Builders of packing lines need a four-axis delta robot that hangs over a conveyor and picks, turns and sets down light wrapped goods. They buy the robot's body as a component and hang several side by side in their own overhead frames, on M16 bolts. A separate cabinet, which they already have, holds the motor amplifiers and the safety circuit. It supplies 220 V motor power, 24 V and 5 V.

The robot works two shifts a day in a dry, dusty hall at 5 to 40 °C and is never washed down. Worn joints must be cheap to renew. After a collision the line's own staff must get it running without spare parts. The arms must stay up when power fails, and staff must be able to move them by hand while the amplifiers are off.

The maker machines and assembles, and cuts no gears. It can't spend more than 15,000 dollars on tooling for any one part.

| Target or limit | Value |
|---|---|
| Yearly volume | 200 |
| Largest load, gripper included | 3 kg |
| Working space | cylinder 900 mm across, 320 mm high |
| Lowest tool position below the frame's mounting face | 1,400 mm at most |
| Circle swept by the arms | 1,250 mm at most |
| Mass of the body | 90 kg at most |
| Pace with 1 kg, 25 mm up, 305 mm across, 25 mm down, and back | 120 cycles a minute |
| Half a turn of the tool, with 0.01 kg m² on it | 0.25 s |
| Repeatability | ±0.1 mm |
| Supply | 220 V, 2.0 kVA |
| Tool face | ISO 9409-1-25-4-M4 |
| Air to the tool | 6 bar, or vacuum |
| Cost to make, without cabinet | 6,000 dollars |

**Design reasoning**

## What the pace and the cylinder ask

At 120 cycles a minute each crossing gets about 0.2 s. Speeding up for half of it and braking for the other half takes 4 x 0.305 / 0.2² = 30.5 m/s². The load, the platform and their share of rods and shaft come to about 3 kg, so the force is 92 N.

The cylinder sets the links. I put the drive axes 190 mm from the centre line, the arms at 350 mm, the rods at 800 mm and the platform's joints at 50 mm. At the far lower rim a shoulder and its platform joint are √(590² + 915²) = 1,089 mm apart, and arm and rod together measure 1,150. With rods of 750 they would be nearly straight, and the rod's lever on the drive would fall from 230 to 106 mm. Over the whole cylinder an arm swings from 36° above level to 94° below.

The tool flange then comes down to 1,243 mm below the mounting face. The arms sweep a circle of 1,109 mm.

## Four choices that shape the robot

| Question | Chosen | Rejected, and why |
|---|---|---|
| Arm gearing | stock planetary reducer, 25 to 1, 1 arcmin at most | strain-wave gear: less lost motion, but three of them strain the cost aim; to be priced again beside these finer planetary reducers |
| Turning the tool | motor in the base, telescopic shaft | motor and reducer on the platform: 1.16 kg there, more than the usual load, and flexing cables |
| Rod joints | open cups held on balls by springs | closed rod-end bearings: a collision bends something instead of parting the joint |
| Base | one aluminium sand casting | die casting: a die for a 660 mm rim is far beyond the tooling limit; weldment: many seams round three drive housings |

The drives lie in line with their pivots, along tangents, like a pinwheel. From the reducer's flange to the motor's far end each drive is 260 mm long, and this way they need no bevel gears.

## Torque at the arms

Take a sideways push at the cylinder's centre, 755 mm below the axes. One pair of rods takes two thirds of 92 N, or 61 N. It leans 36°, so it carries 61 / sin 36° = 104 N. On a lever of 333 mm that is 35 N m. Weight, arm and rotor add roughly 16 N m.

A 750 W servo gives 2.39 N m, and 56 N m behind the reducer after losses; its peak is 168. The reducer is rated for 110 N m and 176 peak. At 5,000 rpm the arm could turn at 1,200°/s, and the pace asks for about 310. A ratio of 50 would also be fast enough, but the arm would feel four times the rotor's inertia.

The motor's brake holds 3.2 x 25 = 80 N m. With 3 kg near the cylinder's rim, one arm carries nearly all the weight and needs about 20. A button under the base works a relay in the cabinet, which opens all three brakes from the 24 V supply. The brief promises no such relay, so it must move into the base, and a 24 V feed for three brakes has to be worked out.

## Arms and rods that weigh little

The arm is a carbon tube of 60 x 56 mm between an aluminium hub and a cast elbow head. In the reducer's emergency case, 220 N m, the elbow feels 629 N. The tube's root then bends with 629 x 263 / 5,114 = 32 MPa.

The rods are carbon tubes of 13 x 9 mm. They buckle at π² x 120,000 x 1,080 / 800² = 2.0 kN, against about 50 N each in the sum above. Stock tube also keeps the cost down. Jigs set the length of each bonded link, so the tubes are cut short of their shoulders.

Each ball is 16 mm, in an acetal cup that reaches its equator, so a load along the rod finds no slope to push it off. A spring at each end of a pair is stretched 16 mm at 4.7 N/mm and pulls with 75 N. A blow from the side spreads the pair and frees it, and it goes back on by hand. A worn cup is pushed out through the hole behind its stem.

## Ends of travel

Two horns on each hub meet elastomer dampers 0.5° beyond the range. The dampers sit on a flange round the reducer's output, which also holds the shaft seal. Each may take 67 J in an emergency. I estimate 61 J upward and 67 J downward at full speed with 1 kg, so there is no reserve. With 3 kg about as much comes at 80 % of that speed. A stop that gives way could throw an arm or its load, so the buyers' instructions demand that the amplifiers themselves limit the arms to half speed, 600°/s, at any load. That leaves about 67 x (0.5 / 0.8)² = 26 J with 3 kg; the pace at the rim has to be tested with it. A motor that still pushes at its peak adds 168 x 14 / 58 = 41 J over the damper's 14 mm, 58 mm from the pivot. That uses up the reserve again, so the dampers have to be tested against a pushing motor. At 67 J a damper pushes with 67 / 0.014 = 4.8 kN on average, or 278 N m at the hub; how much of that passes through the reducer, which may take 220, is still to be worked out.

## A shaft that is never the stop

Half a turn in 0.25 s needs 4π / 0.25² = 201 rad/s², or 2.0 N m on 0.01 kg m². A 100 W servo with a 10 to 1 reducer gives 3 N m rated and 8 peak. Two universal joints in phase keep the turning even while the shaft leans up to 33°.

In the cylinder the shaft works between 690 and 1,106 mm. The arms on their dampers can drive it from about 545 to 1,237. That stroke is longer than the closed shaft, so two parts can't do it. I use three:

- A preloaded ball spline with 422 mm of stroke does the daily work.
- Its nut rides on a middle tube that slides another 290 mm in an outer tube.
- A detent locks the middle tube 145 mm out, which gives 687 to 1,109 mm. It should hold about 118 N and let go only when the drives push the spline to its end.

A flat on each drive housing leaves the leaning shaft a gap of 3 mm, and the nearest damper stands about as close. The flats are drawn as cast, and a sand casting of this size can be out by about as much, so they must be machined or set further back before release.

The spindle runs in two ball bearings in the platform. Air enters it between two seals.

## Materials and making at 200 a year

| Pieces | Material | Process and what it asks |
|---|---|---|
| Base, lid, motor covers | A356 | sand cast, machined, painted; draft, and cores for the hollow housings |
| Elbow heads | A356 | investment cast, spigot and bar ends machined |
| Hubs, rod ends, platform, motor adapters, drive mount, nut housing | 6061-T6 | turned, milled or both |
| Stop flanges | 7075-T6 | turned, block milled |
| Ball studs | 42CrMo4 | turned, hardened, ground |
| Spindle, yokes, crosses, tube collar, detent pins | C45 | turned or milled; spindle and crosses also ground |
| Middle and outer tube | 6061-T6, 6063-T6 | sawn from stock tube; the outer one coned at its mouth and drilled for its vent, the middle one grooved, and milled for its tracks and notches; anodised |
| Guide cap | phosphor bronze | turned |
| Detent spring | spring steel | laser-cut strip, rolled |
| Rod springs | spring steel | coiled from 2 mm wire |
| Encoder board | FR4 | etched, components placed |
| Bearing cups, spring forks | acetal, PA6-GF30 | moulded; 2,400 of each a year pay for small moulds |
| Hub caps, sliding head | acetal | turned |
| Gaskets | foam | cut from sheet |

The faces of the base's three lugs and their dowel holes are machined first. All three drive seats are then bored from them in one clamping.

Motors, reducers, ball spline, bearings, dampers, seals and connectors are bought.

## Cables that stand still

All four motors stand in the base, so no cable flexes. Power and signals enter through two sockets in the lid, of 19 and 17 poles. A terminal strip shares out the power; a small board shares out the encoder lines and keeps their turn counts from a lithium cell. The leads hang in loops, so the lid lifts 300 mm before it is unplugged.

## Putting it together, and service

1. Each motor, adapter and reducer goes into the base as a unit from the motor's side; then come stop flange and dampers.
2. The fourth drive and its shaft are lowered through the middle.
3. Board, strip and cables follow.
4. Bonded arms are bolted to the reducers, and the platform is fixed to the shaft.
5. Rod pairs are set on their balls and the springs hooked on.
6. Covers and lid close on gaskets. Gauge pins set the zero of each axis, and one setting stroke draws the middle tube into its working notches.

## Check against the brief

The relay in the base is not yet in the model that follows, and it holds up the release.

| Target | Verdict |
|---|---|
| 200 a year | the processes chosen suit it, but patterns and moulds are not costed against the 15,000 dollars a part, which must be done before they are ordered |
| 3 kg | to be tested, and only at reduced arm speed |
| 900 x 320 mm | not shown yet; the links reach it, but only just: the shaft has 3 mm to spare at each end, and at the lower rim an arm stops 0.5° short of its damper; the shaft's gap to the cast housings must be secured first |
| Lowest tool position | met, 1,243 mm |
| Swept circle | met, 1,109 mm |
| Mass | met, 80 kg |
| 120 cycles a minute | to be tested; about 51 of 168 N m at the centre, more at the rim |
| Half a turn in 0.25 s | met by the sum, 2.0 of 3 N m |
| ±0.1 mm | to be tested, and at risk; one arm whose teeth change sides takes 0.16 of the 0.2 mm allowed, and two at once may take more than all of it |
| 220 V, 2.0 kVA | to be tested; speeding up 3 kg four times a second to 3.05 m/s takes about 56 W, but the motors' ratings add up to 2,350 W |
| Tool face | met, four M4 on a 25 mm circle, with a 16 mm pilot and a 4 mm pin hole |
| Air to the tool | to be tested; the hose from the base to the platform comes with the gripper |
| M16 mounting | met, two bolts in each of three lugs |
| Arms stay up | met, 80 against about 20 N m |
| Arms moved by hand | missed until the base has its own relay, and then possible only while the cabinet's 24 V is on |
| Restart after a collision; joint wear over two shifts; dust, 5 to 40 °C | to be tested |
| Joints cheap to renew | not costed; a worn cup is a small moulding that pushes out |
| 6,000 dollars | not costed; stock reducers, stock carbon tube and sand castings serve it, but three reducers with 1 arcmin cost more than three with 3 |

Repeatability rules out the cheapest reducers. Their 3 arcmin of lost motion is 0.31 mm at the elbow. Weight holds the teeth on one side, but that side changes somewhere across the cylinder. So the arms have reducers of the same size with 1 arcmin at most, or 0.10 mm at the elbow; their higher price has to be worked out. Near the lower rim the tool moves up to 1.6 times as far as the elbow, or 0.16 mm. One arm that changes sides then stays within the 0.2 mm that ±0.1 allows, but two at once may not. Where two do so has to be worked out before release; if it is inside the cylinder, the arms need strain-wave gear.

The dampers have no reserve at full speed. Their choice stays open until the buyers confirm that their amplifiers can hold the limit, the reducer's share of the blow is known to stay within 220 N m, and the dampers have held against a pushing motor; failing any of these, the stop flange needs dampers with a longer stroke, which take more energy at the same force. Two more weak spots are unsettled. A shaft driven outside its working range must be set again, and the line's staff need instructions for that stroke. The housings have no drains, so the robot must stay free of condensation; unless the buyers, whom I have yet to ask, can promise that, each housing needs a drain at its lowest point.

design.py (build123d, millimetres) builds the pieces and their assembly, and ends with product, the parts list, where each made piece names the folder of its shop programs. Its other words: bodies: what moves as one, the first standing still; joins: how the copies of a body hold; joints: a tree, each at 0 in the pose drawn; stops: copies that meet at the end of a range; loops: pins that close a linkage; couples: gears, screws, belts and cables; followers: pushed along until they touch; springs: their two ends; cables: drawn only; order: each copy with the way it comes from, and how far; show: about six seconds of the product at work; stands: false if it is held, hung or bolted down; mounted: what a wall, door or bench holds; yearly: how many are made in a year; spec: the ratings, loads, sizes and flows of such a product; drives: what moves each axis; tools: tool points with their payload. Part 1 of 4:

FILE: design.py
"""Four-axis delta sorting robot for 3 kg, with a working cylinder of 900 x 320."""

from functools import cache
from math import acos, asin, atan2, cos, degrees, hypot, radians, sin, sqrt, tan

from build123d import *


# ---------------------------------------------------------------- axes and links
# Drive 1 is described: its axis runs along x, its arm points to -y. Heights count from the drive axes.
DRIVES = (0, 120, 240)
SHOULDER_R = 190  # centre line to a drive axis
ARM_LENGTH = 350  # drive axis to the elbow balls
ROD_LENGTH = 800  # ball to ball
WRIST_R = 50  # centre line to the platform's balls
PAIR = 100  # between the rods of a pair
ARM_UP, ARM_DOWN = 36, 94  # range of an arm from level
POSE_UP = 13
BALL_DROP = 30  # elbow balls below the axis of the arm's tube
ARM_RATIO, WRIST_RATIO = 25, 10
WORK_R, WORK_TOP = 450, 595  # the working cylinder's radius, and its top below the drive axes

ELBOW_R = SHOULDER_R + ARM_LENGTH * cos(radians(POSE_UP))
ELBOW_Z = ARM_LENGTH * sin(radians(POSE_UP))
ROD_LEAN = degrees(asin((ELBOW_R - WRIST_R) / ROD_LENGTH))
PLATFORM_Z = ELBOW_Z - ROD_LENGTH * cos(radians(ROD_LEAN))
TUBE_OFFSET = degrees(asin(BALL_DROP / ARM_LENGTH))
ELBOW_ALONG = sqrt(ARM_LENGTH**2 - BALL_DROP**2)

# ---------------------------------------------------------------- shop standards
DRAFT = tan(radians(1))
LEAD_IN = 0.5
GLUE_GAP = 0.2  # on the diameter
END_GAP, TUBE_PIN_PLAY = 0.5, 0.2  # a bonded carbon tube stays clear of its shoulders and of its pins, so that the bonding jig alone sets the link's length
GASKET, GASKET_GAP, GASKET_HOLE = 2.5, 1.6, 7  # self-adhesive closed-cell foam as cut, and as squeezed when metal meets metal
PIN_PRESS = 0.02  # the hole of a pressed pin is reamed so much under size
CLEARANCE = {3: 3.4, 4: 4.5, 5: 5.5, 6: 6.6}
PITCH = {3: 0.5, 4: 0.7, 5: 0.8, 6: 1, 8: 1.25, 10: 1.5}
CAP_HEAD = {3: (5.5, 2.5), 4: (7, 3), 5: (8.5, 4), 6: (10, 5)}  # ISO 4762: head and key
BUTTON_SCREW_HEAD = {4: (7.6, 2.5)}  # ISO 7380
G14_D, G14_PITCH = 13.16, 1.337  # ISO 228 G1/4
G18_D, G18_PITCH = 9.73, 0.907  # ISO 228 G1/8

# ---------------------------------------------------------------- base
WALL = 11
RIM_R, RIM_Z = 330, 277
RIM_BORE_R, CAST_BORE_R = 310, 307
DISH_EDGE_Z = 244
POT_TOP_R, POT_TOP_Z, POT_FLOOR_R, POT_FLOOR_Z = 174, 205, 136, 66
BELL_MOUTH_R, BELL_TOP_R, BELL_TOP_Z = 85, 46, 136  # room for the upper universal joint
TOWER_R, TOWER_Z, TOWER_BORE = 60, 159, 70  # seat of the fourth drive
HOUSING_R, HOUSING_ARM_X, HOUSING_MOTOR_X, HOUSING_EDGE = 94, 47, 151, 5
RELIEF_ANGLE, RELIEF_GAP, RELIEF_BLEND = 22, 3, 50  # a flat on the inner edge of each housing, so far round from its arm, lets the leaning shaft pass with this gap
WINDOW_R, WINDOW_WALL, COVER_BOSS_D, COVER_BOSS = 70, 12, 14, 22  # opening under each motor cover
WELL_TAPER = (150, 225)  # where the room in each housing draws in to pass the rim
OVAL = 60  # between the centres of the half rounds of cover and window
FLANGE_SEAT_X = 50  # recess of the stop flange
REDUCER_SEAT_X, REDUCER_PAD_D = 62, 128
LUG_Z, LUG_THICK, LUG_X, LUG_WIDE, LUG_REACH = 268, 18, 105, 144, 384
LUG_HOLE, LUG_HOLES = 18, [(LUG_X + side * 40, -360) for side in (-1, 1)]  # for M16 bolts
LUG_DOWEL, LUG_DOWEL_DEPTH, LUG_DOWEL_AT = 10, 10, (LUG_X, -360)  # H7; the lugs' faces and these holes are the datum of all three drive seats
EAR_R, EAR_WIDE, EAR_THICK, EAR_ANGLE = 358, 44, 14, 90  # lifting ears, M10
PORT_R, PORT_BOSS_D, PORT_LOW_Z, PORT_HIGH_Z = 244, 36, 215, 244  # air ports, G1/4
VENT_D, VENT_LENGTH, VENT_AT = 8, 8, (-53, -267)  # M8, for a sintered plug through which the housing breathes
BOARD_SIZE, BOARD_CORNER, BOARD_THICK, BOARD_AT, BOARD_Z = (84, 64), 3, 1.6, (-4, -228), 248
BOARD_HOLES = [(x * 37, y * 27) for x in (-1, 1) for y in (-1, 1)]
CELL_AT, CELL_PEGS = (0, -19), [(-23.25, 6), (23.25, -6)]  # holder of the AA-size lithium cell
EARTH_AT, INNER_BOSS_D = (-170, 150), 14
STRIP_AT, RAIL_LENGTH, RAIL_HOLE_X = (-15, 228), 150, 68  # terminal strip of the power harness
TIE_SPOTS = [(-14, 172), (-99, -150)]  # screws of the ties that hold the power and the signal trunk
BUTTON_AT, BUTTON_HOLE, BUTTON_WALL, BUTTON_SEAT_D = (0, 110), 19.2, 7, 30  # brake release in the floor of the pot

# ---------------------------------------------------------------- lid and covers
LID_Z = RIM_Z + GASKET_GAP
LID_R, LID_EDGE_Z, LID_TOP_Z, DOME_R = RIM_R - 0.5, 288, 360, 318
LID_WALL, LID_SPIGOT, LID_BORE_R = 6, 6, 302
LID_SEAT = LID_SPIGOT - GASKET_GAP  # the spigot bottoms here and limits the gasket's squeeze
LID_SCREW_R, LID_SCREWS, SPOT_FACE_D = 320, 8, 12
SOCKET_X, SOCKET_BOSS, SOCKET_Z, SOCKET_PLATE, LID_BLEND = 124, 60, 363, 3, 3
SOCKET_HOLE, SOCKET_SCREWS = 40, 44
LID_EARTH_AT, LID_EARTH_Z = (-SOCKET_X, 40), 328
EYE_Y, EYE_Z, EYE_D, EYE_HOLE, EYE_THICK = 272, 319, 38, 16, 10  # the rear eye
COVER_X = HOUSING_MOTOR_X + GASKET_GAP
COVER_R, COVER_LENGTH, COVER_EDGE = 93, 238, 36
COVER_ROOF = 1.2 * DRAFT  # slope of the end
COVER_WALL, COVER_FLANGE, COVER_MOUTH_R = 5, 12, 64
COVER_PAD_D, COVER_PAD_HOLE, COVER_THREAD = 12, 12.6, 15  # a pad of the base under each screw limits the gasket's squeeze and earths the cover
GUIDE_PINS = [(side * 80, OVAL / 2) for side in (-1, 1)]  # a cover hangs on these while its screws are out
GUIDE_PIN, GUIDE_PIN_LENGTH, GUIDE_PIN_DEPTH, GUIDE_HOLE = 6, 30, 8, 6.3
COVER_SCREWS = [(side * 68, OVAL / 2 + way * 72) for side in (-1, 1) for way in (-1, 1)]
CHANNEL_FLOOR, CHANNEL_R, CHANNEL_SWEEP = 60, 7, 220  # finger channels behind the screws

# ---------------------------------------------------------------- arm drives
# Planetary reducer, size 90, with the output flange of ISO 9409-1-50-7-M6
REDUCER_PILOT, REDUCER_FLANGE_D, REDUCER_FLANGE, REDUCER_PCD = 90, 118, 7, 109
PILOT_BORE, PILOT_SPIGOT = REDUCER_PILOT + 0.02, REDUCER_PILOT - 0.02  # 90 H7 in the base and 90 h7 on the reducer, each in the middle of its tolerance
REDUCER_LENGTH, REDUCER_NOSE, REDUCER_SPIGOT, ADAPTER_PCD = 66, 30, 44, 58
OUTPUT_D, OUTPUT_PCD, OUTPUT_PILOT, OUTPUT_DOWEL = 63, 50, 31.5, 6
OUTPUT_SCREW_ANGLES = range(45, 360, 45)
REDUCER_SCREW_ANGLES = [22.5 + 45 * k for k in range(8)]
# Servo motor, frame 80
MOTOR_SIDE, MOTOR_PILOT, MOTOR_PCD, MOTOR_SHAFT, MOTOR_SHAFT_LENGTH, MOTOR_FLANGE = 80, 70, 90, 19, 35, 9
STATOR_END, BRAKE_END, ENCODER_END, POWER_SOCKET_Z, ENCODER_SOCKET_Z = 102, 138, 166, 82, 152
ADAPTER_SIDE, ADAPTER_THICK, ADAPTER_CORNER, CLAMP_SCREW_Z = 82, 28, 4, 14
CORNERS = (45, 135, 225, 315)
SEAL_OD, SEAL_WIDE = 80, 8
FLANGE_O_RING = (85, 2.5)  # squeezed to 2 between the stop flange and the reducer's nose
POWER_D, ENCODER_D, POWER_TRUNK_D, SIGNAL_TRUNK_D = 8, 5, 14, 10  # cables
TIE_SCREW_X, TIE_REACH, TIE_LIFT, TIE_EYE = 22, 9, 3.8, 1.8  # cable ties with a screw eye: on the adapter; from the cable to the screw, and to the seat

# ---------------------------------------------------------------- stop flange and upper arm
FLANGE_D, FLANGE_THICK, FLANGE_PCD, FLANGE_BORE = 124, 16, 112, 68
FLANGE_SCREW_ANGLES = range(30, 360, 60)
FLANGE_DOWEL, FLANGE_DOWEL_LENGTH, FLANGE_DOWEL_AT = 8, 28, (-54, 0)  # clocks the flange and takes the stops' torque
# Just past each end of its range a horn of the hub meets a profile damper. At full speed rotor and arm bring 29 J, which it takes with 4.6 kN, or 185 N m in the gears;
# with platform and 1 kg they bring 61 J upward and 67 J downward, which it takes before the arm meets anything else. The amplifiers hold the arms to half speed, 600 deg/s, at any load
OVERRUN = 0.5  # deg
BUFFER_D, BUFFER_FOOT, BUFFER_NOSE, BUFFER_HIGH, BUFFER_FLOOR, BUFFER_HOLLOW = 34, 26, 23, 30, 4, 14
BUFFER_STUD, BUFFER_STUD_LENGTH, BUFFER_THREAD, BUFFER_LEVER, BUFFER_Z = 6, 8, 10, 58, -22
HORN_ANGLE, HORN_BACK, HORN_TIP, HORN_ROOT, HORN_EDGE = 66, 16, 70, 11, 2  # a horn's face is parallel to the ray at that angle from the tube, and so far behind it
BLOCK_R, BLOCK_BORE_R, BLOCK_HIGH, BLOCK_EDGE = 73, 38, 36, 12  # the sector of the flange behind the hub whose two ends carry the dampers
GAUGE_D, GAUGE_DEPTH, GAUGE_ANGLE, GAUGE_Z = 6, 8, 202.5, -7  # a gauge pin through the block into the hub holds the arm level for mastering
HUB_R, HUB_WIDE, NOSE_D, NOSE_FROM, NOSE_END = 36, 64, 62, 72, 85
HUB_POCKET, HUB_FLOOR, HUB_BORE, SPIGOT_LENGTH = 62, 14, 48, 30
HUB_CAP_D, HUB_CAP_THICK = 68, 5
HUB_CAP_SKIRT, CAP_WALL, CAP_BARB, CAP_SLOTS, CAP_SLOT, CAP_GROOVE_Z, CAP_GROOVE = 14, 1.2, 0.3, 12, 3, 10.5, 4  # its fingers snap into a groove of the hub
ARM_TUBE_D, ARM_TUBE_BORE = 60, 56
TUBE_PIN_LENGTH = 6  # a pin through the top of the tube locks each bonded spigot
HEAD_D, HEAD_LENGTH, HEAD_PLATE, HEAD_EDGE = 63, 36, 7, 4
HEAD_WALL = 5
BAR_D, BAR_LENGTH = 15, 64  # the cross bars that carry the ball studs
ARM_TUBE_FROM = NOSE_END + END_GAP
ARM_TUBE_LENGTH = round(ELBOW_ALONG - HEAD_LENGTH - END_GAP - ARM_TUBE_FROM, 1)
TUBE_LEVEL = 180 - TUBE_OFFSET  # the way that the tube points on the flange while the arm is level
STOPS = [(TUBE_LEVEL - ARM_UP - OVERRUN - HORN_ANGLE, -1), (TUBE_LEVEL + ARM_DOWN + OVERRUN + HORN_ANGLE, 1)]  # the horn's ray at each stop, and the side on which the block lies

# ---------------------------------------------------------------- ball joints, rods and springs
BALL_D, BALL_FLAT, STUD_NECK, STUD_HEX, STUD_HEX_HIGH = 16, 0.3, 7, 13, 5
STUD_THREAD, STUD_THREAD_LENGTH, STUD_DEPTH = 8, 12, 14
STUD_REACH = (PAIR - BAR_LENGTH) / 2
CUP_D, CUP_PLAY = 20, 0.1
CUP_RIM = 0  # a cup reaches its ball's equator
CUP_STEM, CUP_PRESS = 4, 0.2  # the stem is pressed into the back of the rod end
END_HEAD_D, END_SHANK_D, END_LENGTH, END_RAMP = 24, 16, 54, 5
END_FLATS = [(CUP_RIM, 10), (2.5, 14.5)]  # the two levels of a rod end's face, and how far each runs toward the shank
ROD_D, ROD_BORE, ROD_SEAT = 13, 9, 32
PIN_ALONG, PIN_D, PIN_LENGTH = 32, 4, 24
SPRING_D, SPRING_WIRE, SPRING_COILS, SPRING_BODY, SPRING_FITTED, SPRING_FREE = 19, 2, 7, 46, 72, 56
FORK_GAP, FORK_CHEEK, FORK_LENGTH, FORK_HIGH, FORK_BAR, HOOK_R, HOOK_SLOT, HOOK_ANGLE = 16.4, 3, 26, 18, 6, 6.5, 4.2, 40
FORK_BAR_X = (PAIR - SPRING_FITTED + SPRING_WIRE + FORK_BAR) / 2

# ---------------------------------------------------------------- platform and spindle
PLATFORM_EDGE, PLATFORM_NOTCH = 5, 8
PLATFORM_SLOT, PLATFORM_SLOT_R = (40, 12), 34
BOSS_D, BOSS_DROP, AIR_FLAT, AIR_FLAT_HIGH, AIR_Z, AIR_ANGLE = 45, 52, 20, 28, -29, 210
SPINDLE_D, SEAL_LAND_D, LOWER_SEAT_D, SPINDLE_BORE = 12, 14, 15, 14.2  # each step passes freely through what sits on the next
BEARING_D, BEARING_RELIEF_D, UPPER_WIDE, LOWER_WIDE = 28, 25, 8, 7  # bearings 6001 above and 6902 below
UPPER_BEARING_Z, LOWER_BEARING_Z = -8, -51
BEARING_PRESS, BEARING_SLIP = 0.01, 0.02  # on the diameter; the lower outer ring slips in with retaining compound
SEAL_SPACING, X_RING_CORD, X_GROOVE_D, X_GROOVE = 14, 1.78, 17.2, 2  # rotary seals of the air feed
AIR_BORE, AIR_HOLE, AIR_WAIST_D, AIR_WAIST, AIR_RAMP = 5, 3, 12.6, 4, 2.5
CLIP_GROOVE_D, CLIP_GROOVE = 11.5, 1.1  # DIN 471 12 x 1
TOOL_D, TOOL_Z, TOOL_THICK = 31.5, -59.5, 7
TOOL_PCD, TOOL_PILOT, TOOL_PILOT_DEPTH, TOOL_PIN, SHOULDER_D = 25, 16, 4, 4, 18  # ISO 9409-1-25-4-M4
ZERO_HOLE_R, ZERO_HOLE_DEPTH = 18.5, 6  # a two-pin gauge in this hole of the platform and in the flange's pin hole masters axis 4

# ---------------------------------------------------------------- fourth axis
UPPER_JOINT_Z = 128
LOWER_JOINT_Z = 33  # above the platform's balls
YOKE_D, YOKE_HUB_D, YOKE_LENGTH, YOKE_FLOOR, YOKE_GAP, YOKE_EAR, YOKE_ROUND = 28, 20, 28, 15, 18, 10, 4
YOKE_TAPER = (13, 18)
YOKE_SCREW_Z, YOKE_SCREW_HOLE, YOKE_SPOT_D, YOKE_SPOT_X = 21, 4.1, 8, 9  # a cap screw goes through each hub into a thread across its shaft
STUB_TIP = YOKE_FLOOR + 1
KEY, KEY_LENGTH, KEY_DEPTH, KEYWAY_TO, KEY_Z = 4, 10, 2.5, 7.8, 22  # DIN 6885 A for a 12 mm shaft
BUSH_D, BUSH_LENGTH, BUSH_FLANGE_D, BUSH_FLANGE = 5.5, 4, 9, 0.75
CROSS_THICK, CROSS_CORNER, CROSS_PLAY = 8, 3.5, 0.02  # a cross is ground to this end play between the flanges of its bushes
CROSS_SIDE = YOKE_GAP - 2 * BUSH_FLANGE - CROSS_PLAY
# The shaft has three parts. A ball spline covers the working cylinder. Its nut rides on a middle tube that a detent locks in the outer tube, and whose tail friction rings steady.
# The detent lets go only when the drives push the spline against one of its ends. So the shaft follows the arms to their own stops, and is never the stop itself
OUTER_D, OUTER_BORE, COLLAR_D, COLLAR_LENGTH, COLLAR_FLOOR = 22, 19, 25, 29, 3
TUBE_VENT_D, TUBE_VENT_IN = 5, 32  # a vent at the back, below the friction rings
MIDDLE_D, MIDDLE_BORE, MIDDLE_STROKE, MIDDLE_CLEAR = 18, 15, 290, 1
FRICTION_RING, RING_GROOVE_D, RING_GROOVE, RING_ZS = (16, 1.5), 16.6, 2, (42, 50)
GUIDE_D, GUIDE_LENGTH, GUIDE_PLAY, TUBE_LAP = 24, 26, 0.12, 12  # the bronze cap of the outer tube, and the lap of the bonds at it and above it
GUIDE_KEY_LENGTH, TRACK_DEPTH, TRACK_PLAY = 20, 0.7, 0.06  # its two keys run in tracks of the middle tube, whose hard coat leaves 0.02 of this play
MIDDLE_WORKING = 145  # from the middle tube's transport notches to its working notches
NOTCH_D, NOTCH_DEPTH = 4.4, 0.7  # blind, with flanks of 45 deg
DETENT_D, DETENT_PLAY, DETENT_LIFT, DETENT_TAIL_D, DETENT_TAIL = 5, 0.04, 0.5, 3, 1  # two cone-nosed pins in the guide cap, and how deep they sit in the notches
BAND_R, BAND_THICK, BAND_WIDE, BAND_WRAP, BAND_CORNER, BAND_HOLE = 12.6, 0.6, 24, 230, 2, 3.3  # the C spring round the cap that presses them in
BAND_FREE = 20  # deg that it is rolled further than it sits
SPLINE_D, SPLINE_BALL, NUT_D, NUT_LENGTH, NUT_KEY, NUT_KEY_DEPTH = 12, 2, 21, 35, 3, 1.8  # preloaded ball spline, size 12
NUT_HOUSING_D, NUT_SEAT, NUT_FLOOR, NUT_PLAY = 25, 28, 3, 0.04
PISTON_LENGTH, PISTON_BORE, PISTON_ROOM, TUBE_PLAY = 5, 8, 9, 0.3  # the head that steadies the spline's end, and the room for it and its screw
END_BUFFER_D, END_BUFFER, END_BUFFER_PRESS = 20, 5, 0.2  # a ring buffer at each end of the spline starts the middle tube off
HEAD_BUFFER_D, HEAD_BUFFER, SHIM_D, SHIM, END_WASHER_D, END_WASHER, HEAD_THREAD = 13, 8, 14, 1, 12, 1, 12
SHAFT_SHORTEST = 542  # joint to joint
SHAFT_LEAN = degrees(atan2(WORK_R, UPPER_JOINT_Z + WORK_TOP - LOWER_JOINT_Z))  # at the working cylinder's upper rim
NUT_STACK = END_BUFFER + NUT_LENGTH + NUT_FLOOR
FLOOR_TO_FLOOR = SHAFT_SHORTEST - 2 * YOKE_LENGTH - COLLAR_FLOOR - NUT_STACK  # from the collar's to the nut housing's
MIDDLE_LENGTH, OUTER_LENGTH = FLOOR_TO_FLOOR - MIDDLE_CLEAR, FLOOR_TO_FLOOR - TUBE_LAP - GUIDE_LENGTH
PISTON_Z = SHAFT_SHORTEST - YOKE_LENGTH - COLLAR_FLOOR - PISTON_ROOM  # from the upper joint
SPLINE_END = PISTON_Z - HEAD_BUFFER - SHIM
SPLINE_STROKE = SPLINE_END - NUT_STACK - YOKE_LENGTH
SPLINE_OUT = UPPER_JOINT_Z - PLATFORM_Z - LOWER_JOINT_Z - SHAFT_SHORTEST
MOUNT_D, MOUNT_THICK, MOUNT_PCD, MOUNT_SPIGOT = 112, 10, 94, 3
WRIST_PILOT, WRIST_PCD, WRIST_REDUCER_D, WRIST_REDUCER_LENGTH = 35, 44, 50, 66  # planetary reducer, size 50
SMALL_SIDE, SMALL_PILOT, SMALL_PCD, SMALL_SHAFT, SMALL_FLANGE, SMALL_STATOR, SMALL_END = 40, 30, 46, 8, 5, 60, 84  # servo motor, frame 40

UP = (Align.CENTER, Align.CENTER, Align.MIN)
DOWN = (Align.CENTER, Align.CENTER, Align.MAX)
CUT = Mode.SUBTRACT


# ================================================================ helpers
def polar(radius, angles):
    return [(radius * cos(radians(a)), radius * sin(radians(a))) for a in angles]


def outline(points, plane=Plane.XZ):
    """A closed sketch through points; a third number rounds that corner."""
    with BuildSketch(mode=Mode.PRIVATE) as sketch:
        Polygon(*[p[:2] for p in points], align=None)
        for p in points:
            if len(p) > 2 and p[2]:
                fillet(sketch.vertices().sort_by_distance((*p[:2], 0))[0], p[2])
    return plane * sketch.sketch


def turned(points):
    """A solid of revolution about Z from (radius, height) corners."""
    with BuildPart(mode=Mode.PRIVATE) as solid:
        revolve(outline(points), Axis.Z)
    return solid.part


def ring(outer, inner, low, high):
    return turned([(inner / 2, low), (outer / 2, low), (outer / 2, high), (inner / 2, high)])


def hole(d, depth, point=180):
    """A hole from z = 0 downward, by a drill with that point angle."""
    return turned([(0, 0), (d / 2, 0), (d / 2, -depth), (0, -depth - d / 2 * tan(radians(90 - point / 2)))])


def tapped(d, depth, pitch=None):
    """A blind thread from z = 0 downward, with its core hole three pitches deeper."""
    pitch = pitch or PITCH[d]
    core, end = (d - pitch) / 2, depth + 3 * pitch
    return turned([(0, 0), (d / 2, 0), (d / 2, -depth), (core, -depth), (core, -end), (0, -end - core * tan(radians(20)))])


def radial(angle, radius, z):
    """A place on a round face, with its z pointing outward."""
    return Rot(0, 0, angle) * Pos(radius, 0, z) * Rot(0, 90, 0)


def oval(radius, plane=Plane.XY):
    with BuildSketch(mode=Mode.PRIVATE) as sketch:
        with Locations((0, OVAL / 2)):
            SlotCenterToCenter(OVAL, 2 * radius, rotation=90)
    return plane * sketch.sketch


def drive_plane(x):
    """Square to the axis of drive 1: its z points to the motor, its y up."""
    return Plane((x, -SHOULDER_R, 0), x_dir=(0, 1, 0), z_dir=(1, 0, 0))


# ================================================================ base
def dish_z(r):
    """Height of the dish's underside."""
    return POT_TOP_Z + (r - POT_TOP_R) * (DISH_EDGE_Z - POT_TOP_Z) / (RIM_R - POT_TOP_R)


RELIEF = Plane(Pos(0, 0, UPPER_JOINT_Z) * Rot(0, 0, RELIEF_ANGLE) * Rot(90 - SHAFT_LEAN, 0, 0)).offset(NUT_HOUSING_D / 2 + RELIEF_GAP)


def housing(inset, x_arm, x_motor, top, edge):
    """The slab that hangs from the dish round one drive, with draft on its sides and on its arm face, and its relief for the shaft."""
    r, low = HOUSING_R - inset, -HOUSING_R + inset
    with BuildPart(mode=Mode.PRIVATE) as slab:
        with BuildSketch(drive_plane(x_motor)):
            with BuildLine():
                foot = (r * cos(radians(1)), -r * sin(radians(1)))
                head = foot[0] + (top - foot[1]) * DRAFT
                ThreePointArc((-foot[0], foot[1]), (0, low), foot)
                Polyline(foot, (head, top), (-head, top), (-foot[0], foot[1]))
            make_face()
        extrude(amount=x_arm - x_motor - 10)
        split(bisect_by=Plane((x_arm, 0, 0), z_dir=(1, 0, DRAFT)))
        split(bisect_by=RELIEF.offset(inset))
        fillet(slab.faces().filter_by(RELIEF)[0].edges().filter_by(GeomType.ELLIPSE), RELIEF_BLEND - inset)
        fillet([e for e in slab.edges() if e.bounding_box().size.X < 10 and e.bounding_box().min.Z < top - 1], edge)
    return slab.part


def lug_plan():
    with BuildSketch(mode=Mode.PRIVATE) as plan:
        with Locations((LUG_X, -LUG_REACH)):
            RectangleRounded(LUG_WIDE, LUG_REACH - 250, 8, align=(Align.CENTER, Align.MIN))
    return plan.sketch


def ear_plan():
    with BuildSketch(mode=Mode.PRIVATE) as plan:
        with Locations(*polar(EAR_R - EAR_WIDE / 2, [EAR_ANGLE])):
            SlotCenterToCenter(EAR_WIDE, EAR_WIDE, rotation=EAR_ANGLE)
    return plan.sketch


@cache
def base_outside(stock=0):
    """All that the outer sand forms; stock is added to the faces that are machined."""
    with BuildPart() as base:
        add(turned([(0, BELL_TOP_Z + 3), (BELL_TOP_R, BELL_TOP_Z, 6), (BELL_MOUTH_R, POT_FLOOR_Z, 8), (POT_FLOOR_R, POT_FLOOR_Z, 12),
                    (POT_TOP_R, POT_TOP_Z, 16), (RIM_R - (LUG_Z - DISH_EDGE_Z) * DRAFT, DISH_EDGE_Z, 8), (RIM_R, LUG_Z),
                    (RIM_R - (RIM_Z + stock - LUG_Z) * DRAFT, RIM_Z + stock), (0, RIM_Z + stock)]))
        with PolarLocations(0, 3):
            add(housing(0, HOUSING_ARM_X, HOUSING_MOTOR_X, LUG_Z - 8, HOUSING_EDGE))
        fillet(base.edges(Select.NEW), 6)
        for angle in DRIVES:
            level = Pos(0, 0, LUG_Z) * Rot(0, 0, angle)
            extrude(level * lug_plan(), amount=-LUG_THICK, taper=1.5)
            extrude(level * ear_plan(), amount=-EAR_THICK, taper=1.5)
        with Locations((0, 0, PORT_LOW_Z - stock)), PolarLocations(PORT_R, 3):
            add(turned([(0, 0), (PORT_BOSS_D / 2 - stock * 2 * DRAFT, 0), (PORT_BOSS_D / 2 + 40 * DRAFT, 20 + stock), (0, 20 + stock)]))
    return base.part


@cache
def base_room(stock=0):
    """All that the main core forms: dish, pot, the three housings and their windows."""
    floor = POT_FLOOR_Z + WALL
    with BuildPart() as room:
        add(turned([(0, TOWER_Z + stock), (TOWER_R, TOWER_Z + stock), (TOWER_R + 1, BELL_TOP_Z, 10), (BELL_MOUTH_R + 8, floor, 6),
                    (POT_FLOOR_R - 8, floor, 6), (POT_TOP_R - 9, POT_TOP_Z + 9, 20), (CAST_BORE_R, dish_z(CAST_BORE_R) + WALL, 6),
                    (CAST_BORE_R, RIM_Z + 10), (0, RIM_Z + 10)]))
        for angle in DRIVES:
            with BuildPart(mode=Mode.PRIVATE) as well:
                add(housing(WALL, HOUSING_ARM_X + WALL, HOUSING_MOTOR_X - WINDOW_WALL, RIM_Z - 10, 8))
                add(turned([(0, -HOUSING_R), (RIM_R, -HOUSING_R), (RIM_R, WELL_TAPER[0]), (CAST_BORE_R - 8, WELL_TAPER[1], 30), (CAST_BORE_R - 8, RIM_Z), (0, RIM_Z)]), mode=Mode.INTERSECT)
                with Locations(drive_plane(REDUCER_SEAT_X + stock / 2)):
                    Cylinder(REDUCER_PAD_D / 2, 10, align=DOWN, mode=CUT)
                with Locations(drive_plane(HOUSING_MOTOR_X)), Locations(*COVER_SCREWS):
                    Cylinder(COVER_BOSS_D / 2, COVER_BOSS, align=DOWN, mode=CUT)
                extrude(oval(WINDOW_R, drive_plane(HOUSING_MOTOR_X + 10)), amount=-WINDOW_WALL - 12)
            add(well.part, rotation=(0, 0, angle))
        with Locations((0, 0, PORT_HIGH_Z + stock)), PolarLocations(PORT_R, 3):
            Cylinder(PORT_BOSS_D / 2 - 4, 24, align=DOWN, mode=CUT)
        with Locations(*[(x, y, BOARD_Z + stock) for x, y in INNER_BOSSES]):
            Cylinder(INNER_BOSS_D / 2, 50, align=DOWN, mode=CUT)
        with Locations((*BUTTON_AT, POT_FLOOR_Z + BUTTON_WALL)):
            Cylinder(BUTTON_SEAT_D / 2, WALL, align=UP)
    return room.part


BOARD_BOSSES = [(BOARD_AT[0] + x, BOARD_AT[1] + y) for x, y in BOARD_HOLES]
RAIL_BOSSES = [(STRIP_AT[0] + side * RAIL_HOLE_X, STRIP_AT[1]) for side in (-1, 1)]
INNER_BOSSES = [*BOARD_BOSSES, *RAIL_BOSSES, *TIE_SPOTS, EARTH_AT]
LID_SCREW_SPOTS = polar(LID_SCREW_R, range(0, 360, 360 // LID_SCREWS))


def make_base():
    wall = REDUCER_SEAT_X - FLANGE_SEAT_X
    with BuildPart() as base:
        add(base_outside())
        add(base_room(), mode=CUT)
        with PolarLocations(0, 3), Locations(drive_plane(HOUSING_MOTOR_X)), Locations(*COVER_SCREWS):
            Cylinder(COVER_PAD_D / 2, GASKET_GAP, align=UP)
        with BuildPart(mode=Mode.PRIVATE) as seats:
            with Locations(drive_plane(FLANGE_SEAT_X)):
                add(turned([(0, -10), (FLANGE_D / 2 + 0.05, -10), (FLANGE_D / 2 + 0.05, 0), (PILOT_BORE / 2, 0), (PILOT_BORE / 2, wall - LEAD_IN),
                            (PILOT_BORE / 2 + LEAD_IN, wall), (0, wall)]))
                with Locations(*polar(REDUCER_PCD / 2, REDUCER_SCREW_ANGLES)):
                    Cylinder(5 / 2, 14, align=UP)
                with Locations(*polar(FLANGE_PCD / 2, FLANGE_SCREW_ANGLES)):
                    Cylinder(4 / 2, 14, align=UP)
                with Locations(FLANGE_DOWEL_AT):
                    Cylinder(FLANGE_DOWEL / 2, 14, align=UP)
            with Locations(drive_plane(COVER_X)), Locations(*COVER_SCREWS):
                add(tapped(6, COVER_THREAD))
            with Locations(drive_plane(HOUSING_MOTOR_X)), Locations(*GUIDE_PINS):
                add(hole(GUIDE_PIN - PIN_PRESS, GUIDE_PIN_DEPTH + 0.5, 118))
            with Locations(*[(x, y, LUG_Z) for x, y in LUG_HOLES]):
                Cylinder(LUG_HOLE / 2, 2 * LUG_THICK + 2)
            with Locations((*LUG_DOWEL_AT, LUG_Z)):
                add(hole(LUG_DOWEL, LUG_DOWEL_DEPTH, 140))
            with Locations((*polar(EAR_R, [EAR_ANGLE])[0], LUG_Z)):
                Cylinder(10 / 2, 2 * EAR_THICK + 2)
            with Locations((PORT_R, 0, PORT_LOW_Z)):
                Cylinder(G14_D / 2, PORT_HIGH_Z - PORT_LOW_Z, align=UP)
        with PolarLocations(0, 3):
            add(seats.part, mode=CUT)
        add(turned([(0, RIM_Z - LID_SEAT), (RIM_BORE_R, RIM_Z - LID_SEAT), (RIM_BORE_R, RIM_Z - 1), (RIM_BORE_R + 1, RIM_Z), (0, RIM_Z)]), mode=CUT)
        with Locations((0, 0, TOWER_Z)):
            Cylinder(TOWER_BORE / 2, 40, align=DOWN, mode=CUT)
            with Locations(*polar(MOUNT_PCD / 2, CORNERS)):
                add(tapped(6, 12), mode=CUT)
        with Locations(*[(x, y, RIM_Z) for x, y in LID_SCREW_SPOTS]):
            add(tapped(6, 12), mode=CUT)
        with Locations(*[(x, y, BOARD_Z) for x, y in BOARD_BOSSES]):
            add(tapped(3, 8), mode=CUT)
        with Locations((*EARTH_AT, BOARD_Z)):
            add(tapped(5, 11), mode=CUT)
        with Locations(*[(x, y, BOARD_Z) for x, y in RAIL_BOSSES + TIE_SPOTS]):
            add(tapped(4, 9), mode=CUT)
        with Locations((*VENT_AT, dish_z(hypot(*VENT_AT)))):
            Cylinder(VENT_D / 2, 4 * WALL, mode=CUT)
        with Locations((*BUTTON_AT, POT_FLOOR_Z)):
            Cylinder(BUTTON_HOLE / 2, 2 * WALL, mode=CUT)
    return base.part


# ================================================================ lid, covers and gaskets
DOME_SPHERE = (DOME_R**2 + (LID_TOP_Z - LID_EDGE_Z) ** 2) / (2 * (LID_TOP_Z - LID_EDGE_Z))
SOCKET_SPOTS = [(side * SOCKET_X, 0) for side in (-1, 1)]
SOCKET_SCREW_SPOTS = [(x * SOCKET_SCREWS / 2, y * SOCKET_SCREWS / 2) for x in (-1, 1) for y in (-1, 1)]


def dome_z(r, inset=0):
    return LID_TOP_Z - DOME_SPHERE + sqrt((DOME_SPHERE - inset) ** 2 - r**2)


SEAM = Plane.XZ.rotated((0, 0, 22.5))


@cache
def lid_outside(stock=0):
    spigot_r, face, foot = RIM_BORE_R - 0.2 + stock, LID_Z - stock, LID_Z - LID_SPIGOT - stock
    with BuildPart() as lid:
        with BuildSketch(SEAM) as section:
            with BuildLine():
                RadiusArc((0, LID_TOP_Z), (DOME_R, LID_EDGE_Z), DOME_SPHERE)
                Polyline((DOME_R, LID_EDGE_Z), (LID_R, LID_EDGE_Z), (LID_R + (LID_EDGE_Z - face) * 1.2 * DRAFT, face), (spigot_r + stock / 10, face), (spigot_r, foot), (0, foot), (0, LID_TOP_Z))
            make_face()
            fillet(section.vertices().sort_by_distance((RIM_R, LID_EDGE_Z, 0))[0], 3)
        revolve(axis=Axis.Z)
        side = SOCKET_BOSS - 2 * stock * tan(radians(3))
        with BuildSketch(Plane.XY.offset(SOCKET_Z + stock)):
            with Locations(*SOCKET_SPOTS):
                RectangleRounded(side, side, 6)
        extrude(amount=-40, taper=-3)
        fillet(lid.edges(Select.NEW), LID_BLEND)
        with BuildPart(mode=Mode.PRIVATE) as eye:
            with BuildSketch(Plane.XZ.offset(EYE_Y)):
                with Locations((0, EYE_Z)):
                    Circle(EYE_D / 2)
                    Trapezoid(EYE_D + 2, 25, 87.7, align=(Align.CENTER, Align.MAX))
            extrude(amount=EYE_THICK, both=True)
            flanks = [(-EYE_Y + way * (EYE_THICK / 2 - rise * 2 * DRAFT), EYE_Z + rise) for way, rise in ((-1, -EYE_D), (1, -EYE_D), (1, EYE_D), (-1, EYE_D))]
            extrude(outline(flanks, Plane.YZ), amount=EYE_D, both=True, mode=Mode.INTERSECT)
        with PolarLocations(0, 2):
            add(eye.part)
        fillet(lid.edges(Select.NEW), LID_BLEND)
    return lid.part


def lid_room(stock=0):
    """The hollow of the dome, as its core forms it."""
    edge, foot = (LID_BORE_R, dome_z(LID_BORE_R, LID_WALL)), LID_Z - 2 * LID_SPIGOT
    with BuildPart(mode=Mode.PRIVATE) as room:
        with BuildSketch(SEAM) as section:
            with BuildLine():
                RadiusArc((0, LID_TOP_Z - LID_WALL), edge, DOME_SPHERE - LID_WALL)
                Polyline(edge, (LID_BORE_R + 1, foot), (0, foot), (0, LID_TOP_Z - LID_WALL))
            make_face()
            fillet(section.vertices().sort_by_distance((*edge, 0))[0], 5)
        revolve(axis=Axis.Z)
        with Locations((*LID_EARTH_AT, LID_EARTH_Z - stock)):
            Cylinder(INNER_BOSS_D / 2, 30, align=UP, mode=CUT)
    return room.part


def make_lid():
    with BuildPart() as lid:
        add(lid_outside())
        add(lid_room(), mode=CUT)
        with Locations(*[(x, y, LID_EDGE_Z) for x, y in LID_SCREW_SPOTS]):
            Cylinder(CLEARANCE[6] / 2, 40, mode=CUT)
            Cylinder(SPOT_FACE_D / 2, 10, align=UP, mode=CUT)
        with Locations(*[(x, y, SOCKET_Z) for x, y in SOCKET_SPOTS]):
            Cylinder(SOCKET_HOLE / 2, 40, align=DOWN, mode=CUT)
            with Locations(*SOCKET_SCREW_SPOTS):
                add(tapped(4, 8), mode=CUT)
        with Locations(*[(0, side * EYE_Y, EYE_Z) for side in (-1, 1)]):
            Cylinder(EYE_HOLE / 2, EYE_THICK + 2, rotation=(90, 0, 0), mode=CUT)
        with Locations(Pos(*LID_EARTH_AT, LID_EARTH_Z) * Rot(180, 0, 0)):
            add(tapped(5, 11), mode=CUT)
    return lid.part


def make_lid_gasket():
    with BuildPart() as gasket:
        with BuildSketch():
            Circle(LID_R)
            Circle(RIM_BORE_R, mode=CUT)
            with Locations(*LID_SCREW_SPOTS):
                Circle(GASKET_HOLE / 2, mode=CUT)
        extrude(amount=GASKET)
    return gasket.part


def oval_cup(radius, low, high, edge):
    """An oval body along Z; its rounded end falls away by the draft on both sides of the parting."""
    with BuildPart(mode=Mode.PRIVATE) as cup:
        extrude(oval(radius, Plane.XY.offset(low)), amount=high - low + 1)
        for side in (-1, 1):
            split(bisect_by=Plane((0, 0, high), z_dir=(side * COVER_ROOF, 0, 1)), keep=Keep.BOTTOM)
        fillet([e for e in cup.edges() if e.bounding_box().min.Z > high - 10 and abs(e.center().X) > 1], edge)
    return cup.part


def channel(x, y, wall):
    """The groove that lets a key reach one cover screw; with wall, the bulge that it makes inside."""
    r, centre, flare = CHANNEL_R + wall, CHANNEL_FLOOR + CHANNEL_R, radians(8)
    with BuildPart(mode=Mode.PRIVATE) as groove:
        with BuildSketch(Plane.XY.offset(COVER_FLANGE - wall)):
            with BuildLine():
                lips = [(centre - r * sin(flare), y + way * r * cos(flare)) for way in (-1, 1)]
                ThreePointArc(lips[0], (centre - r, y), lips[1])
                Polyline(lips[1], (lips[1][0] + 30, lips[1][1] + 30 * tan(flare)), (lips[0][0] + 30, lips[0][1] - 30 * tan(flare)), lips[0])
            make_face()
        revolve(axis=Axis((CHANNEL_FLOOR + CHANNEL_SWEEP, 0, COVER_FLANGE - wall), (0, 1, 0)), revolution_arc=36)
    return groove.part if x > 0 else groove.part.mirror(Plane.YZ)


@cache
def cover_outside(stock=0):
    with BuildPart() as cover:
        add(oval_cup(COVER_R, -stock, COVER_LENGTH, COVER_EDGE))
        add([channel(x, y, 0) for x, y in COVER_SCREWS], mode=CUT)
    return cover.part


@cache
def cover_room():
    with BuildPart() as room:
        add(oval_cup(COVER_R - COVER_WALL, COVER_FLANGE - COVER_WALL, COVER_LENGTH - COVER_WALL, COVER_EDGE - COVER_WALL))
        fillet(room.edges().group_by(Axis.Z)[0], 3)
        add([channel(x, y, COVER_WALL) for x, y in COVER_SCREWS], mode=CUT)
        extrude(oval(COVER_MOUTH_R, Plane.XY.offset(-10)), amount=10 + COVER_FLANGE)
    return room.part


def make_motor_cover():
    with BuildPart() as cover:
        add(cover_outside())
        add(cover_room(), mode=CUT)
        with Locations(*COVER_SCREWS):
            Cylinder(CLEARANCE[6] / 2, COVER_FLANGE + 0.5, align=UP, mode=CUT)
        with Locations(*GUIDE_PINS):
            Cylinder(GUIDE_HOLE / 2, COVER_FLANGE, align=UP, mode=CUT)
    return cover.part


def make_cover_gasket():
    with BuildPart() as gasket:
        with BuildSketch():
            add(oval(COVER_R - 0.5))
            add(oval(WINDOW_R), mode=CUT)
            with Locations(*COVER_SCREWS):
                Circle(COVER_PAD_HOLE / 2, mode=CUT)
            with Locations(*GUIDE_PINS):
                Circle(GASKET_HOLE / 2, mode=CUT)
        extrude(amount=GASKET)
    return gasket.part


# ================================================================ arm drives
def make_arm_reducer_housing():
    r, end = PILOT_SPIGOT / 2, REDUCER_LENGTH
    with BuildPart() as case:
        add(turned([(32, -10), (r - 1, -10), (r, -9), (r, 0), (REDUCER_FLANGE_D / 2, 0), (REDUCER_FLANGE_D / 2, REDUCER_FLANGE), (r, REDUCER_FLANGE), (r, end),
                    (REDUCER_SPIGOT / 2, end), (REDUCER_SPIGOT / 2, end + 4), (15.04, end + 4), (15.04, 52), (37, 52), (37, 20), (40, 20), (40, -7), (32, -7)]))
        with Locations(*polar(REDUCER_PCD / 2, REDUCER_SCREW_ANGLES)):
            Cylinder(CLEARANCE[5] / 2, REDUCER_FLANGE, align=UP, mode=CUT)
        with Locations(*[(x, y, end) for x, y in polar(ADAPTER_PCD / 2, CORNERS)]):
            add(hole(5, 12), mode=CUT)
    return case.part


def make_arm_reducer_bearing():
    """One of the pair of preloaded angular-contact bearings that carry the arm."""
    with BuildPart() as bearing:
        add(turned([(30.03, 0), (33.5, 0), (33.5, 1), (36.5, 1), (36.5, 0), (40, 0), (40, 10), (36.5, 10), (36.5, 9), (33.5, 9), (33.5, 10), (30.03, 10)]))
    return bearing.part


def make_arm_reducer_output():
    """Output flange and planet carrier."""
    face, r = -REDUCER_NOSE, OUTPUT_D / 2
    with BuildPart() as output:
        add(turned([(0, face + 6), (OUTPUT_PILOT / 2, face + 6), (OUTPUT_PILOT / 2, face), (r - 1, face), (r, face + 2), (r, -7.05), (30, -7.05), (30, 20.05),
                    (33, 20.05), (33, 22), (36, 22), (36, 51), (7.5, 51), (7.5, 23), (0, 23)]))
        with Locations(*[(x, y, face) for x, y in polar(OUTPUT_PCD / 2, OUTPUT_SCREW_ANGLES)]):
            Cylinder(6 / 2, 14, align=UP, mode=CUT)
        with Locations((OUTPUT_PCD / 2, 0, face)):
            Cylinder(OUTPUT_DOWEL / 2, 7, align=UP, mode=CUT)
    return output.part


def make_arm_reducer_input():
    """Sun shaft, with the keyed hub that takes the motor's shaft."""
    end = REDUCER_LENGTH + ADAPTER_THICK - 4
    with BuildPart() as sun:
        add(turned([(0, 24), (7, 24), (7, 51.5), (15, 51.5), (15, REDUCER_LENGTH + 4.05), (18, REDUCER_LENGTH + 4.05), (18, end),
                    (MOTOR_SHAFT / 2 + LEAD_IN, end), (MOTOR_SHAFT / 2, end - LEAD_IN), (MOTOR_SHAFT / 2, end - 33), (0, end - 33)]))
        with Locations((MOTOR_SHAFT / 2, 0, end)):
            Box(5.6, 6, 33, align=DOWN, mode=CUT)
        with Locations((0, 0, REDUCER_LENGTH + CLAMP_SCREW_Z)):
            Cylinder(5 / 2, 20, rotation=(-90, 0, 0), align=UP, mode=CUT)
    return sun.part


def make_motor_adapter():
    with BuildPart() as adapter:
        with BuildSketch():
            RectangleRounded(ADAPTER_SIDE, ADAPTER_SIDE, ADAPTER_CORNER)
        extrude(amount=ADAPTER_THICK)
        bore, pilot, top = REDUCER_SPIGOT / 2 + 0.02, MOTOR_PILOT / 2 + 0.02, ADAPTER_THICK
        add(turned([(0, 0), (bore + LEAD_IN, 0), (bore, LEAD_IN), (bore, top - 4), (pilot, top - 4), (pilot, top - LEAD_IN), (pilot + LEAD_IN, top), (0, top)]), mode=CUT)
        with Locations(*polar(ADAPTER_PCD / 2, CORNERS)):
            Cylinder(CLEARANCE[5] / 2, top, align=UP, mode=CUT)
            with Locations((0, 0, 16)):
                Cylinder(9.5 / 2, top, align=UP, mode=CUT)
        with Locations(*[(x, y, top) for x, y in polar(MOTOR_PCD / 2, CORNERS)]):
            add(tapped(6, 13), mode=CUT)
        with Locations((0, 0, CLAMP_SCREW_Z)):  # way for the key to the hub's set screw
            Cylinder(8 / 2, ADAPTER_SIDE, rotation=(-90, 0, 0), align=UP, mode=CUT)
        with Locations(on_side(ADAPTER_SIDE, CLAMP_SCREW_Z)), Locations((-TIE_SCREW_X, 0), (TIE_SCREW_X, 0)):
            add(tapped(4, 8), mode=CUT)
    return adapter.part


def motor_section(side, pcd, relief, z):
    """A servo motor's square body, with its corners relieved for the flange screws."""
    with BuildSketch(Plane.XY.offset(z), mode=Mode.PRIVATE) as section:
        Rectangle(side, side)
        for angle, (x, y) in zip(CORNERS, polar(pcd / 2 + side / 2, CORNERS)):
            with Locations((x, y)):
                SlotCenterToCenter(side, relief, rotation=angle, mode=CUT)
        Circle(pcd / 2 + relief / 4, mode=Mode.INTERSECT)
    return section.sketch

def plug_socket(height):
    """A keyed M16 socket that stands on a motor's side, along Z."""
    with BuildPart(mode=Mode.PRIVATE) as socket:
        Cylinder(10, height, align=UP)
        with Locations((0, 0, height)):
            add(hole(16, 8), mode=CUT)
            with Locations((4, 0, -8)):
                Box(2, 2, 4, align=UP)
    return socket.part


def on_side(side, z):
    return Pos(0, side / 2, z) * Rot(-90, 0, 0)


def make_arm_motor_housing():
    with BuildPart() as case:
        with BuildSketch():
            RectangleRounded(MOTOR_SIDE, MOTOR_SIDE, 6)
            with Locations(*polar(MOTOR_PCD / 2, CORNERS)):
                Circle(CLEARANCE[6] / 2, mode=CUT)
        extrude(amount=MOTOR_FLANGE)
        Cylinder(MOTOR_PILOT / 2, 3, align=DOWN)
        extrude(motor_section(MOTOR_SIDE, MOTOR_PCD, 13, MOTOR_FLANGE), amount=STATOR_END - MOTOR_FLANGE)
        add(turned([(0, -3), (11, -3), (11, 2), (21, 2), (21, 14), (36, 14), (36, 88), (21, 88), (21, 100), (11, 100), (11, STATOR_END), (0, STATOR_END)]), mode=CUT)
        with Locations(on_side(MOTOR_SIDE, POWER_SOCKET_Z)):
            add(plug_socket(12))
    return case.part


def make_arm_motor_stator():
    """Laminations and windings."""
    with BuildPart() as stator:
        add(turned([(24, 16), (33, 16, 3), (33, 24), (36, 24), (36, 78), (33, 78), (33, 86, 3), (24, 86), (24, 78), (22, 78), (22, 24), (24, 24)]))
    return stator.part


def make_arm_motor_bearing():
    with BuildPart() as bearing:
        add(turned([(10.02, 0), (13.5, 0), (13.5, 1), (17.5, 1), (17.5, 0), (21, 0), (21, 12), (17.5, 12), (17.5, 11), (13.5, 11), (13.5, 12), (10.02, 12)]))
    return bearing.part


def make_arm_motor_rotor():
    """Keyed shaft with its magnets, the brake's disc and the encoder's disc."""
    r, tip = MOTOR_SHAFT / 2, -MOTOR_SHAFT_LENGTH
    with BuildPart() as rotor:
        add(turned([(0, tip), (r - 1, tip), (r, tip + 1), (r, -3), (10, -3), (10, 14.05), (13, 14.05), (13, 24), (21.5, 24), (21.5, 78), (13, 78), (13, 87.95), (10, 87.95),
                    (10, 106), (28, 106), (28, 110), (7, 110), (7, 143), (15, 143), (15, 145), (0, 145)]))
        with Locations((r, 0, tip + 3)):
            Box(5, 6, 25, align=UP)
    return rotor.part


def make_arm_motor_brake():
    """Spring-applied brake, drawn released."""
    with BuildPart() as brake:
        extrude(motor_section(MOTOR_SIDE, MOTOR_PCD, 13, STATOR_END), amount=BRAKE_END - STATOR_END)
        add(turned([(0, STATOR_END), (12, STATOR_END), (12, 105.8), (30, 105.8), (30, 110.2), (9, 110.2), (9, BRAKE_END), (0, BRAKE_END)]), mode=CUT)
    return brake.part


def make_arm_motor_encoder():
    with BuildPart() as encoder:
        extrude(motor_section(MOTOR_SIDE, MOTOR_PCD, 13, BRAKE_END), amount=ENCODER_END - BRAKE_END)
        add(turned([(0, BRAKE_END), (30, BRAKE_END), (30, 146), (0, 146)]), mode=CUT)
        with Locations(on_side(MOTOR_SIDE, ENCODER_SOCKET_Z)):
            add(plug_socket(12))
    return encoder.part


def angle_plug():
    """A keyed right-angle plug with a screw lock; its cable leaves along +y."""
    with BuildPart() as plug:
        add(turned([(6, -7), (8, -7), (8, 0), (10.5, 0), (10.5, 8), (9, 8), (9, 27, 4), (0, 27), (0, -1), (6, -1)]))
        with Locations((0, 0, 17)):
            Cylinder(7, 24, rotation=(-90, 0, 0), align=UP)
    return plug.part


def make_power_plug():
    return angle_plug()


def make_encoder_plug():
    return angle_plug()


# ================================================================ stop flange and upper arm
BUFFER_SEATS = [Rot(0, 0, angle) * Pos(BUFFER_LEVER, side * (BUFFER_HIGH - HORN_BACK), BUFFER_Z) * Rot(90 * side, 0, 0) for angle, side in STOPS]
FLANGE_GAUGE = radial(TUBE_LEVEL + GAUGE_ANGLE, BLOCK_R, GAUGE_Z + HUB_WIDE / 2 + FLANGE_THICK - FLANGE_SEAT_X)
HUB_FACE = Plane((HUB_WIDE / 2, 0, 0), x_dir=(0, 0, 1), z_dir=(1, 0, 0)).location
HUB_GAUGE = HUB_FACE * radial(GAUGE_ANGLE, HUB_R, GAUGE_Z)
HUB_PIN, HEAD_PIN = (radial(90, ARM_TUBE_D / 2, z) for z in (NOSE_END + SPIGOT_LENGTH / 2, -HEAD_LENGTH - SPIGOT_LENGTH / 2))
BLOCK_OUTSIDE = [(FLANGE_D / 2, -1), (BLOCK_R, -1), (BLOCK_R, -BLOCK_HIGH, BLOCK_EDGE)]


def make_stop_flange():
    r, t = FLANGE_D / 2, FLANGE_THICK
    with BuildPart() as flange:  # z = 0 faces the arm
        add(turned([(BLOCK_BORE_R, 0), (r, 0), *BLOCK_OUTSIDE, (BLOCK_BORE_R, -BLOCK_HIGH)]))
        for seat in BUFFER_SEATS:
            split(bisect_by=Plane(seat), keep=Keep.BOTTOM)
        add(turned([(FLANGE_BORE / 2 + LEAD_IN, 0), (r, 0), (r, t - LEAD_IN), (r - LEAD_IN, t), (SEAL_OD / 2 + LEAD_IN, t), (SEAL_OD / 2, t - 1.5),
                    (SEAL_OD / 2, t - SEAL_WIDE - 2), (FLANGE_BORE / 2, t - SEAL_WIDE - 2), (FLANGE_BORE / 2, LEAD_IN)]))
        with Locations(*polar(FLANGE_PCD / 2, FLANGE_SCREW_ANGLES)):
            Cylinder(CLEARANCE[4] / 2, t, align=UP, mode=CUT)
            with Locations((0, 0, 5)):
                add(hole(8, 5 + BLOCK_HIGH), mode=CUT)
        with Locations(FLANGE_DOWEL_AT):
            Cylinder((FLANGE_DOWEL - PIN_PRESS) / 2, t, align=UP, mode=CUT)
        with Locations(*BUFFER_SEATS):
            add(tapped(BUFFER_STUD, BUFFER_THREAD), mode=CUT)
        add(FLANGE_GAUGE * hole(GAUGE_D, BLOCK_R - HUB_R), mode=CUT)
    return flange.part


def make_buffer_stud():
    """The damper's own screw, which holds its floor."""
    r, head, top = BUFFER_STUD / 2, BUFFER_HOLLOW / 2 - 0.5, BUFFER_FLOOR + 4
    return keyed([*shank(BUFFER_STUD, BUFFER_STUD_LENGTH), (r, BUFFER_FLOOR), (head, BUFFER_FLOOR), (head, top), (0, top)], 4, 3)


def make_stop_buffer():
    """A hollow barrel that folds outward, so that its force rises early and then stays nearly level."""
    hollow, waist = BUFFER_HOLLOW / 2, BUFFER_HIGH / 2
    with BuildPart() as damper:
        with BuildSketch(Plane.XZ):
            with BuildLine():
                ThreePointArc((BUFFER_FOOT / 2, 0), (BUFFER_D / 2, waist), (BUFFER_NOSE / 2, BUFFER_HIGH))
                Line((BUFFER_NOSE / 2, BUFFER_HIGH), (hollow, BUFFER_HIGH))
                ThreePointArc((hollow, BUFFER_HIGH), (hollow + 3, waist), (hollow, BUFFER_FLOOR))
                Polyline((hollow, BUFFER_FLOOR), (BUFFER_STUD / 2, BUFFER_FLOOR), (BUFFER_STUD / 2, 0), (BUFFER_FOOT / 2, 0))
            make_face()
        revolve(axis=Axis.Z)
    return damper.part


def make_shaft_seal():
    r, h, w = OUTPUT_D / 2, (SEAL_OD - OUTPUT_D) / 2, SEAL_WIDE
    case = [(0.93, 0), (1, 0.1), (1, 0.9), (0.93, 1), (0.76, 1), (0.72, 0.95), (0.72, 0.28)]
    lip = [(0.3, 0.28), (0.25, 0.42), (0.3, 0.56), (0.36, 0.8), (0.3, 0.95), (0.23, 0.95), (0, 0.72), (0.205, 0.28), (0.22, 0)]
    with BuildPart() as seal:
        add(turned([(r + a * h, b * w) for a, b in case] + [(r + a * w, b * w) for a, b in lip]))
    return seal.part


def on_horn(reach, side=1):
    """A point of a horn's face, as (across, along) the tube."""
    c, s = cos(radians(HORN_ANGLE)), sin(radians(HORN_ANGLE))
    return side * (reach * s - HORN_BACK * c), reach * c + HORN_BACK * s


CAP_SKIRT_R, CAP_BARB_R, CAP_GROOVE_D = HUB_POCKET / 2 - 0.05, HUB_POCKET / 2 + CAP_BARB, HUB_POCKET + 2 * CAP_BARB + 0.2
CAP_FINGER = [(CAP_SKIRT_R - 0.3, -HUB_CAP_SKIRT), (CAP_BARB_R, -CAP_GROOVE_Z - 1.1), (CAP_BARB_R, -CAP_GROOVE_Z - 0.6), (CAP_SKIRT_R, -CAP_GROOVE_Z), (CAP_SKIRT_R, 0)]


def make_arm_hub():
    """The pivot is X, the tube leaves along Z."""
    half, spigot, end = HUB_WIDE / 2, (ARM_TUBE_BORE - GLUE_GAP) / 2, NOSE_END + SPIGOT_LENGTH
    with BuildPart() as hub:
        with BuildSketch(Plane.YZ) as side_view:
            Circle(HUB_R)
            Polygon(on_horn(0), on_horn(HORN_TIP), (HUB_R, NOSE_FROM), (-HUB_R, NOSE_FROM), on_horn(HORN_TIP, -1), on_horn(0, -1), align=None)
            for side in (-1, 1):
                for reach, radius in ((HORN_TIP, HORN_EDGE), (sqrt(HUB_R**2 - HORN_BACK**2), HORN_ROOT)):
                    fillet(side_view.vertices().sort_by_distance((*on_horn(reach, side), 0))[0], radius)
        extrude(amount=half, both=True)
        add(turned([(0, NOSE_FROM), (NOSE_D / 2, NOSE_FROM), (NOSE_D / 2, NOSE_END), (spigot, NOSE_END), (spigot, end - 1), (spigot - 1, end), (0, end)]))
        with Locations((0, 0, end)):
            add(hole(HUB_BORE, end - HUB_R - 4), mode=CUT)
        with Locations(HUB_FACE):
            pilot, pocket = OUTPUT_PILOT / 2 - 0.02, HUB_POCKET / 2
            add(turned([(0, 0), (pilot, 0), (pilot, 5 - LEAD_IN), (pilot - LEAD_IN, 5), (0, 5)]))
            add(turned([(0, -HUB_FLOOR), (pocket, -HUB_FLOOR), (pocket, LEAD_IN - HUB_WIDE), (pocket + LEAD_IN, -HUB_WIDE), (0, -HUB_WIDE)]), mode=CUT)
            add(ring(CAP_GROOVE_D, HUB_POCKET - 2, CAP_GROOVE_Z - HUB_WIDE, CAP_GROOVE_Z + CAP_GROOVE - HUB_WIDE), mode=CUT)
            Cylinder(20 / 2, 2 * HUB_WIDE, mode=CUT)
            with Locations(*polar(OUTPUT_PCD / 2, OUTPUT_SCREW_ANGLES)):
                add(hole(CLEARANCE[6], HUB_FLOOR), mode=CUT)
            with Locations((OUTPUT_PCD / 2, 0)):
                add(hole(OUTPUT_DOWEL - PIN_PRESS, HUB_FLOOR), mode=CUT)
        add(HUB_GAUGE * hole(GAUGE_D, GAUGE_DEPTH, 118), mode=CUT)
        add(HUB_PIN * hole(PIN_D - PIN_PRESS, 2 * TUBE_PIN_LENGTH), mode=CUT)
    return hub.part
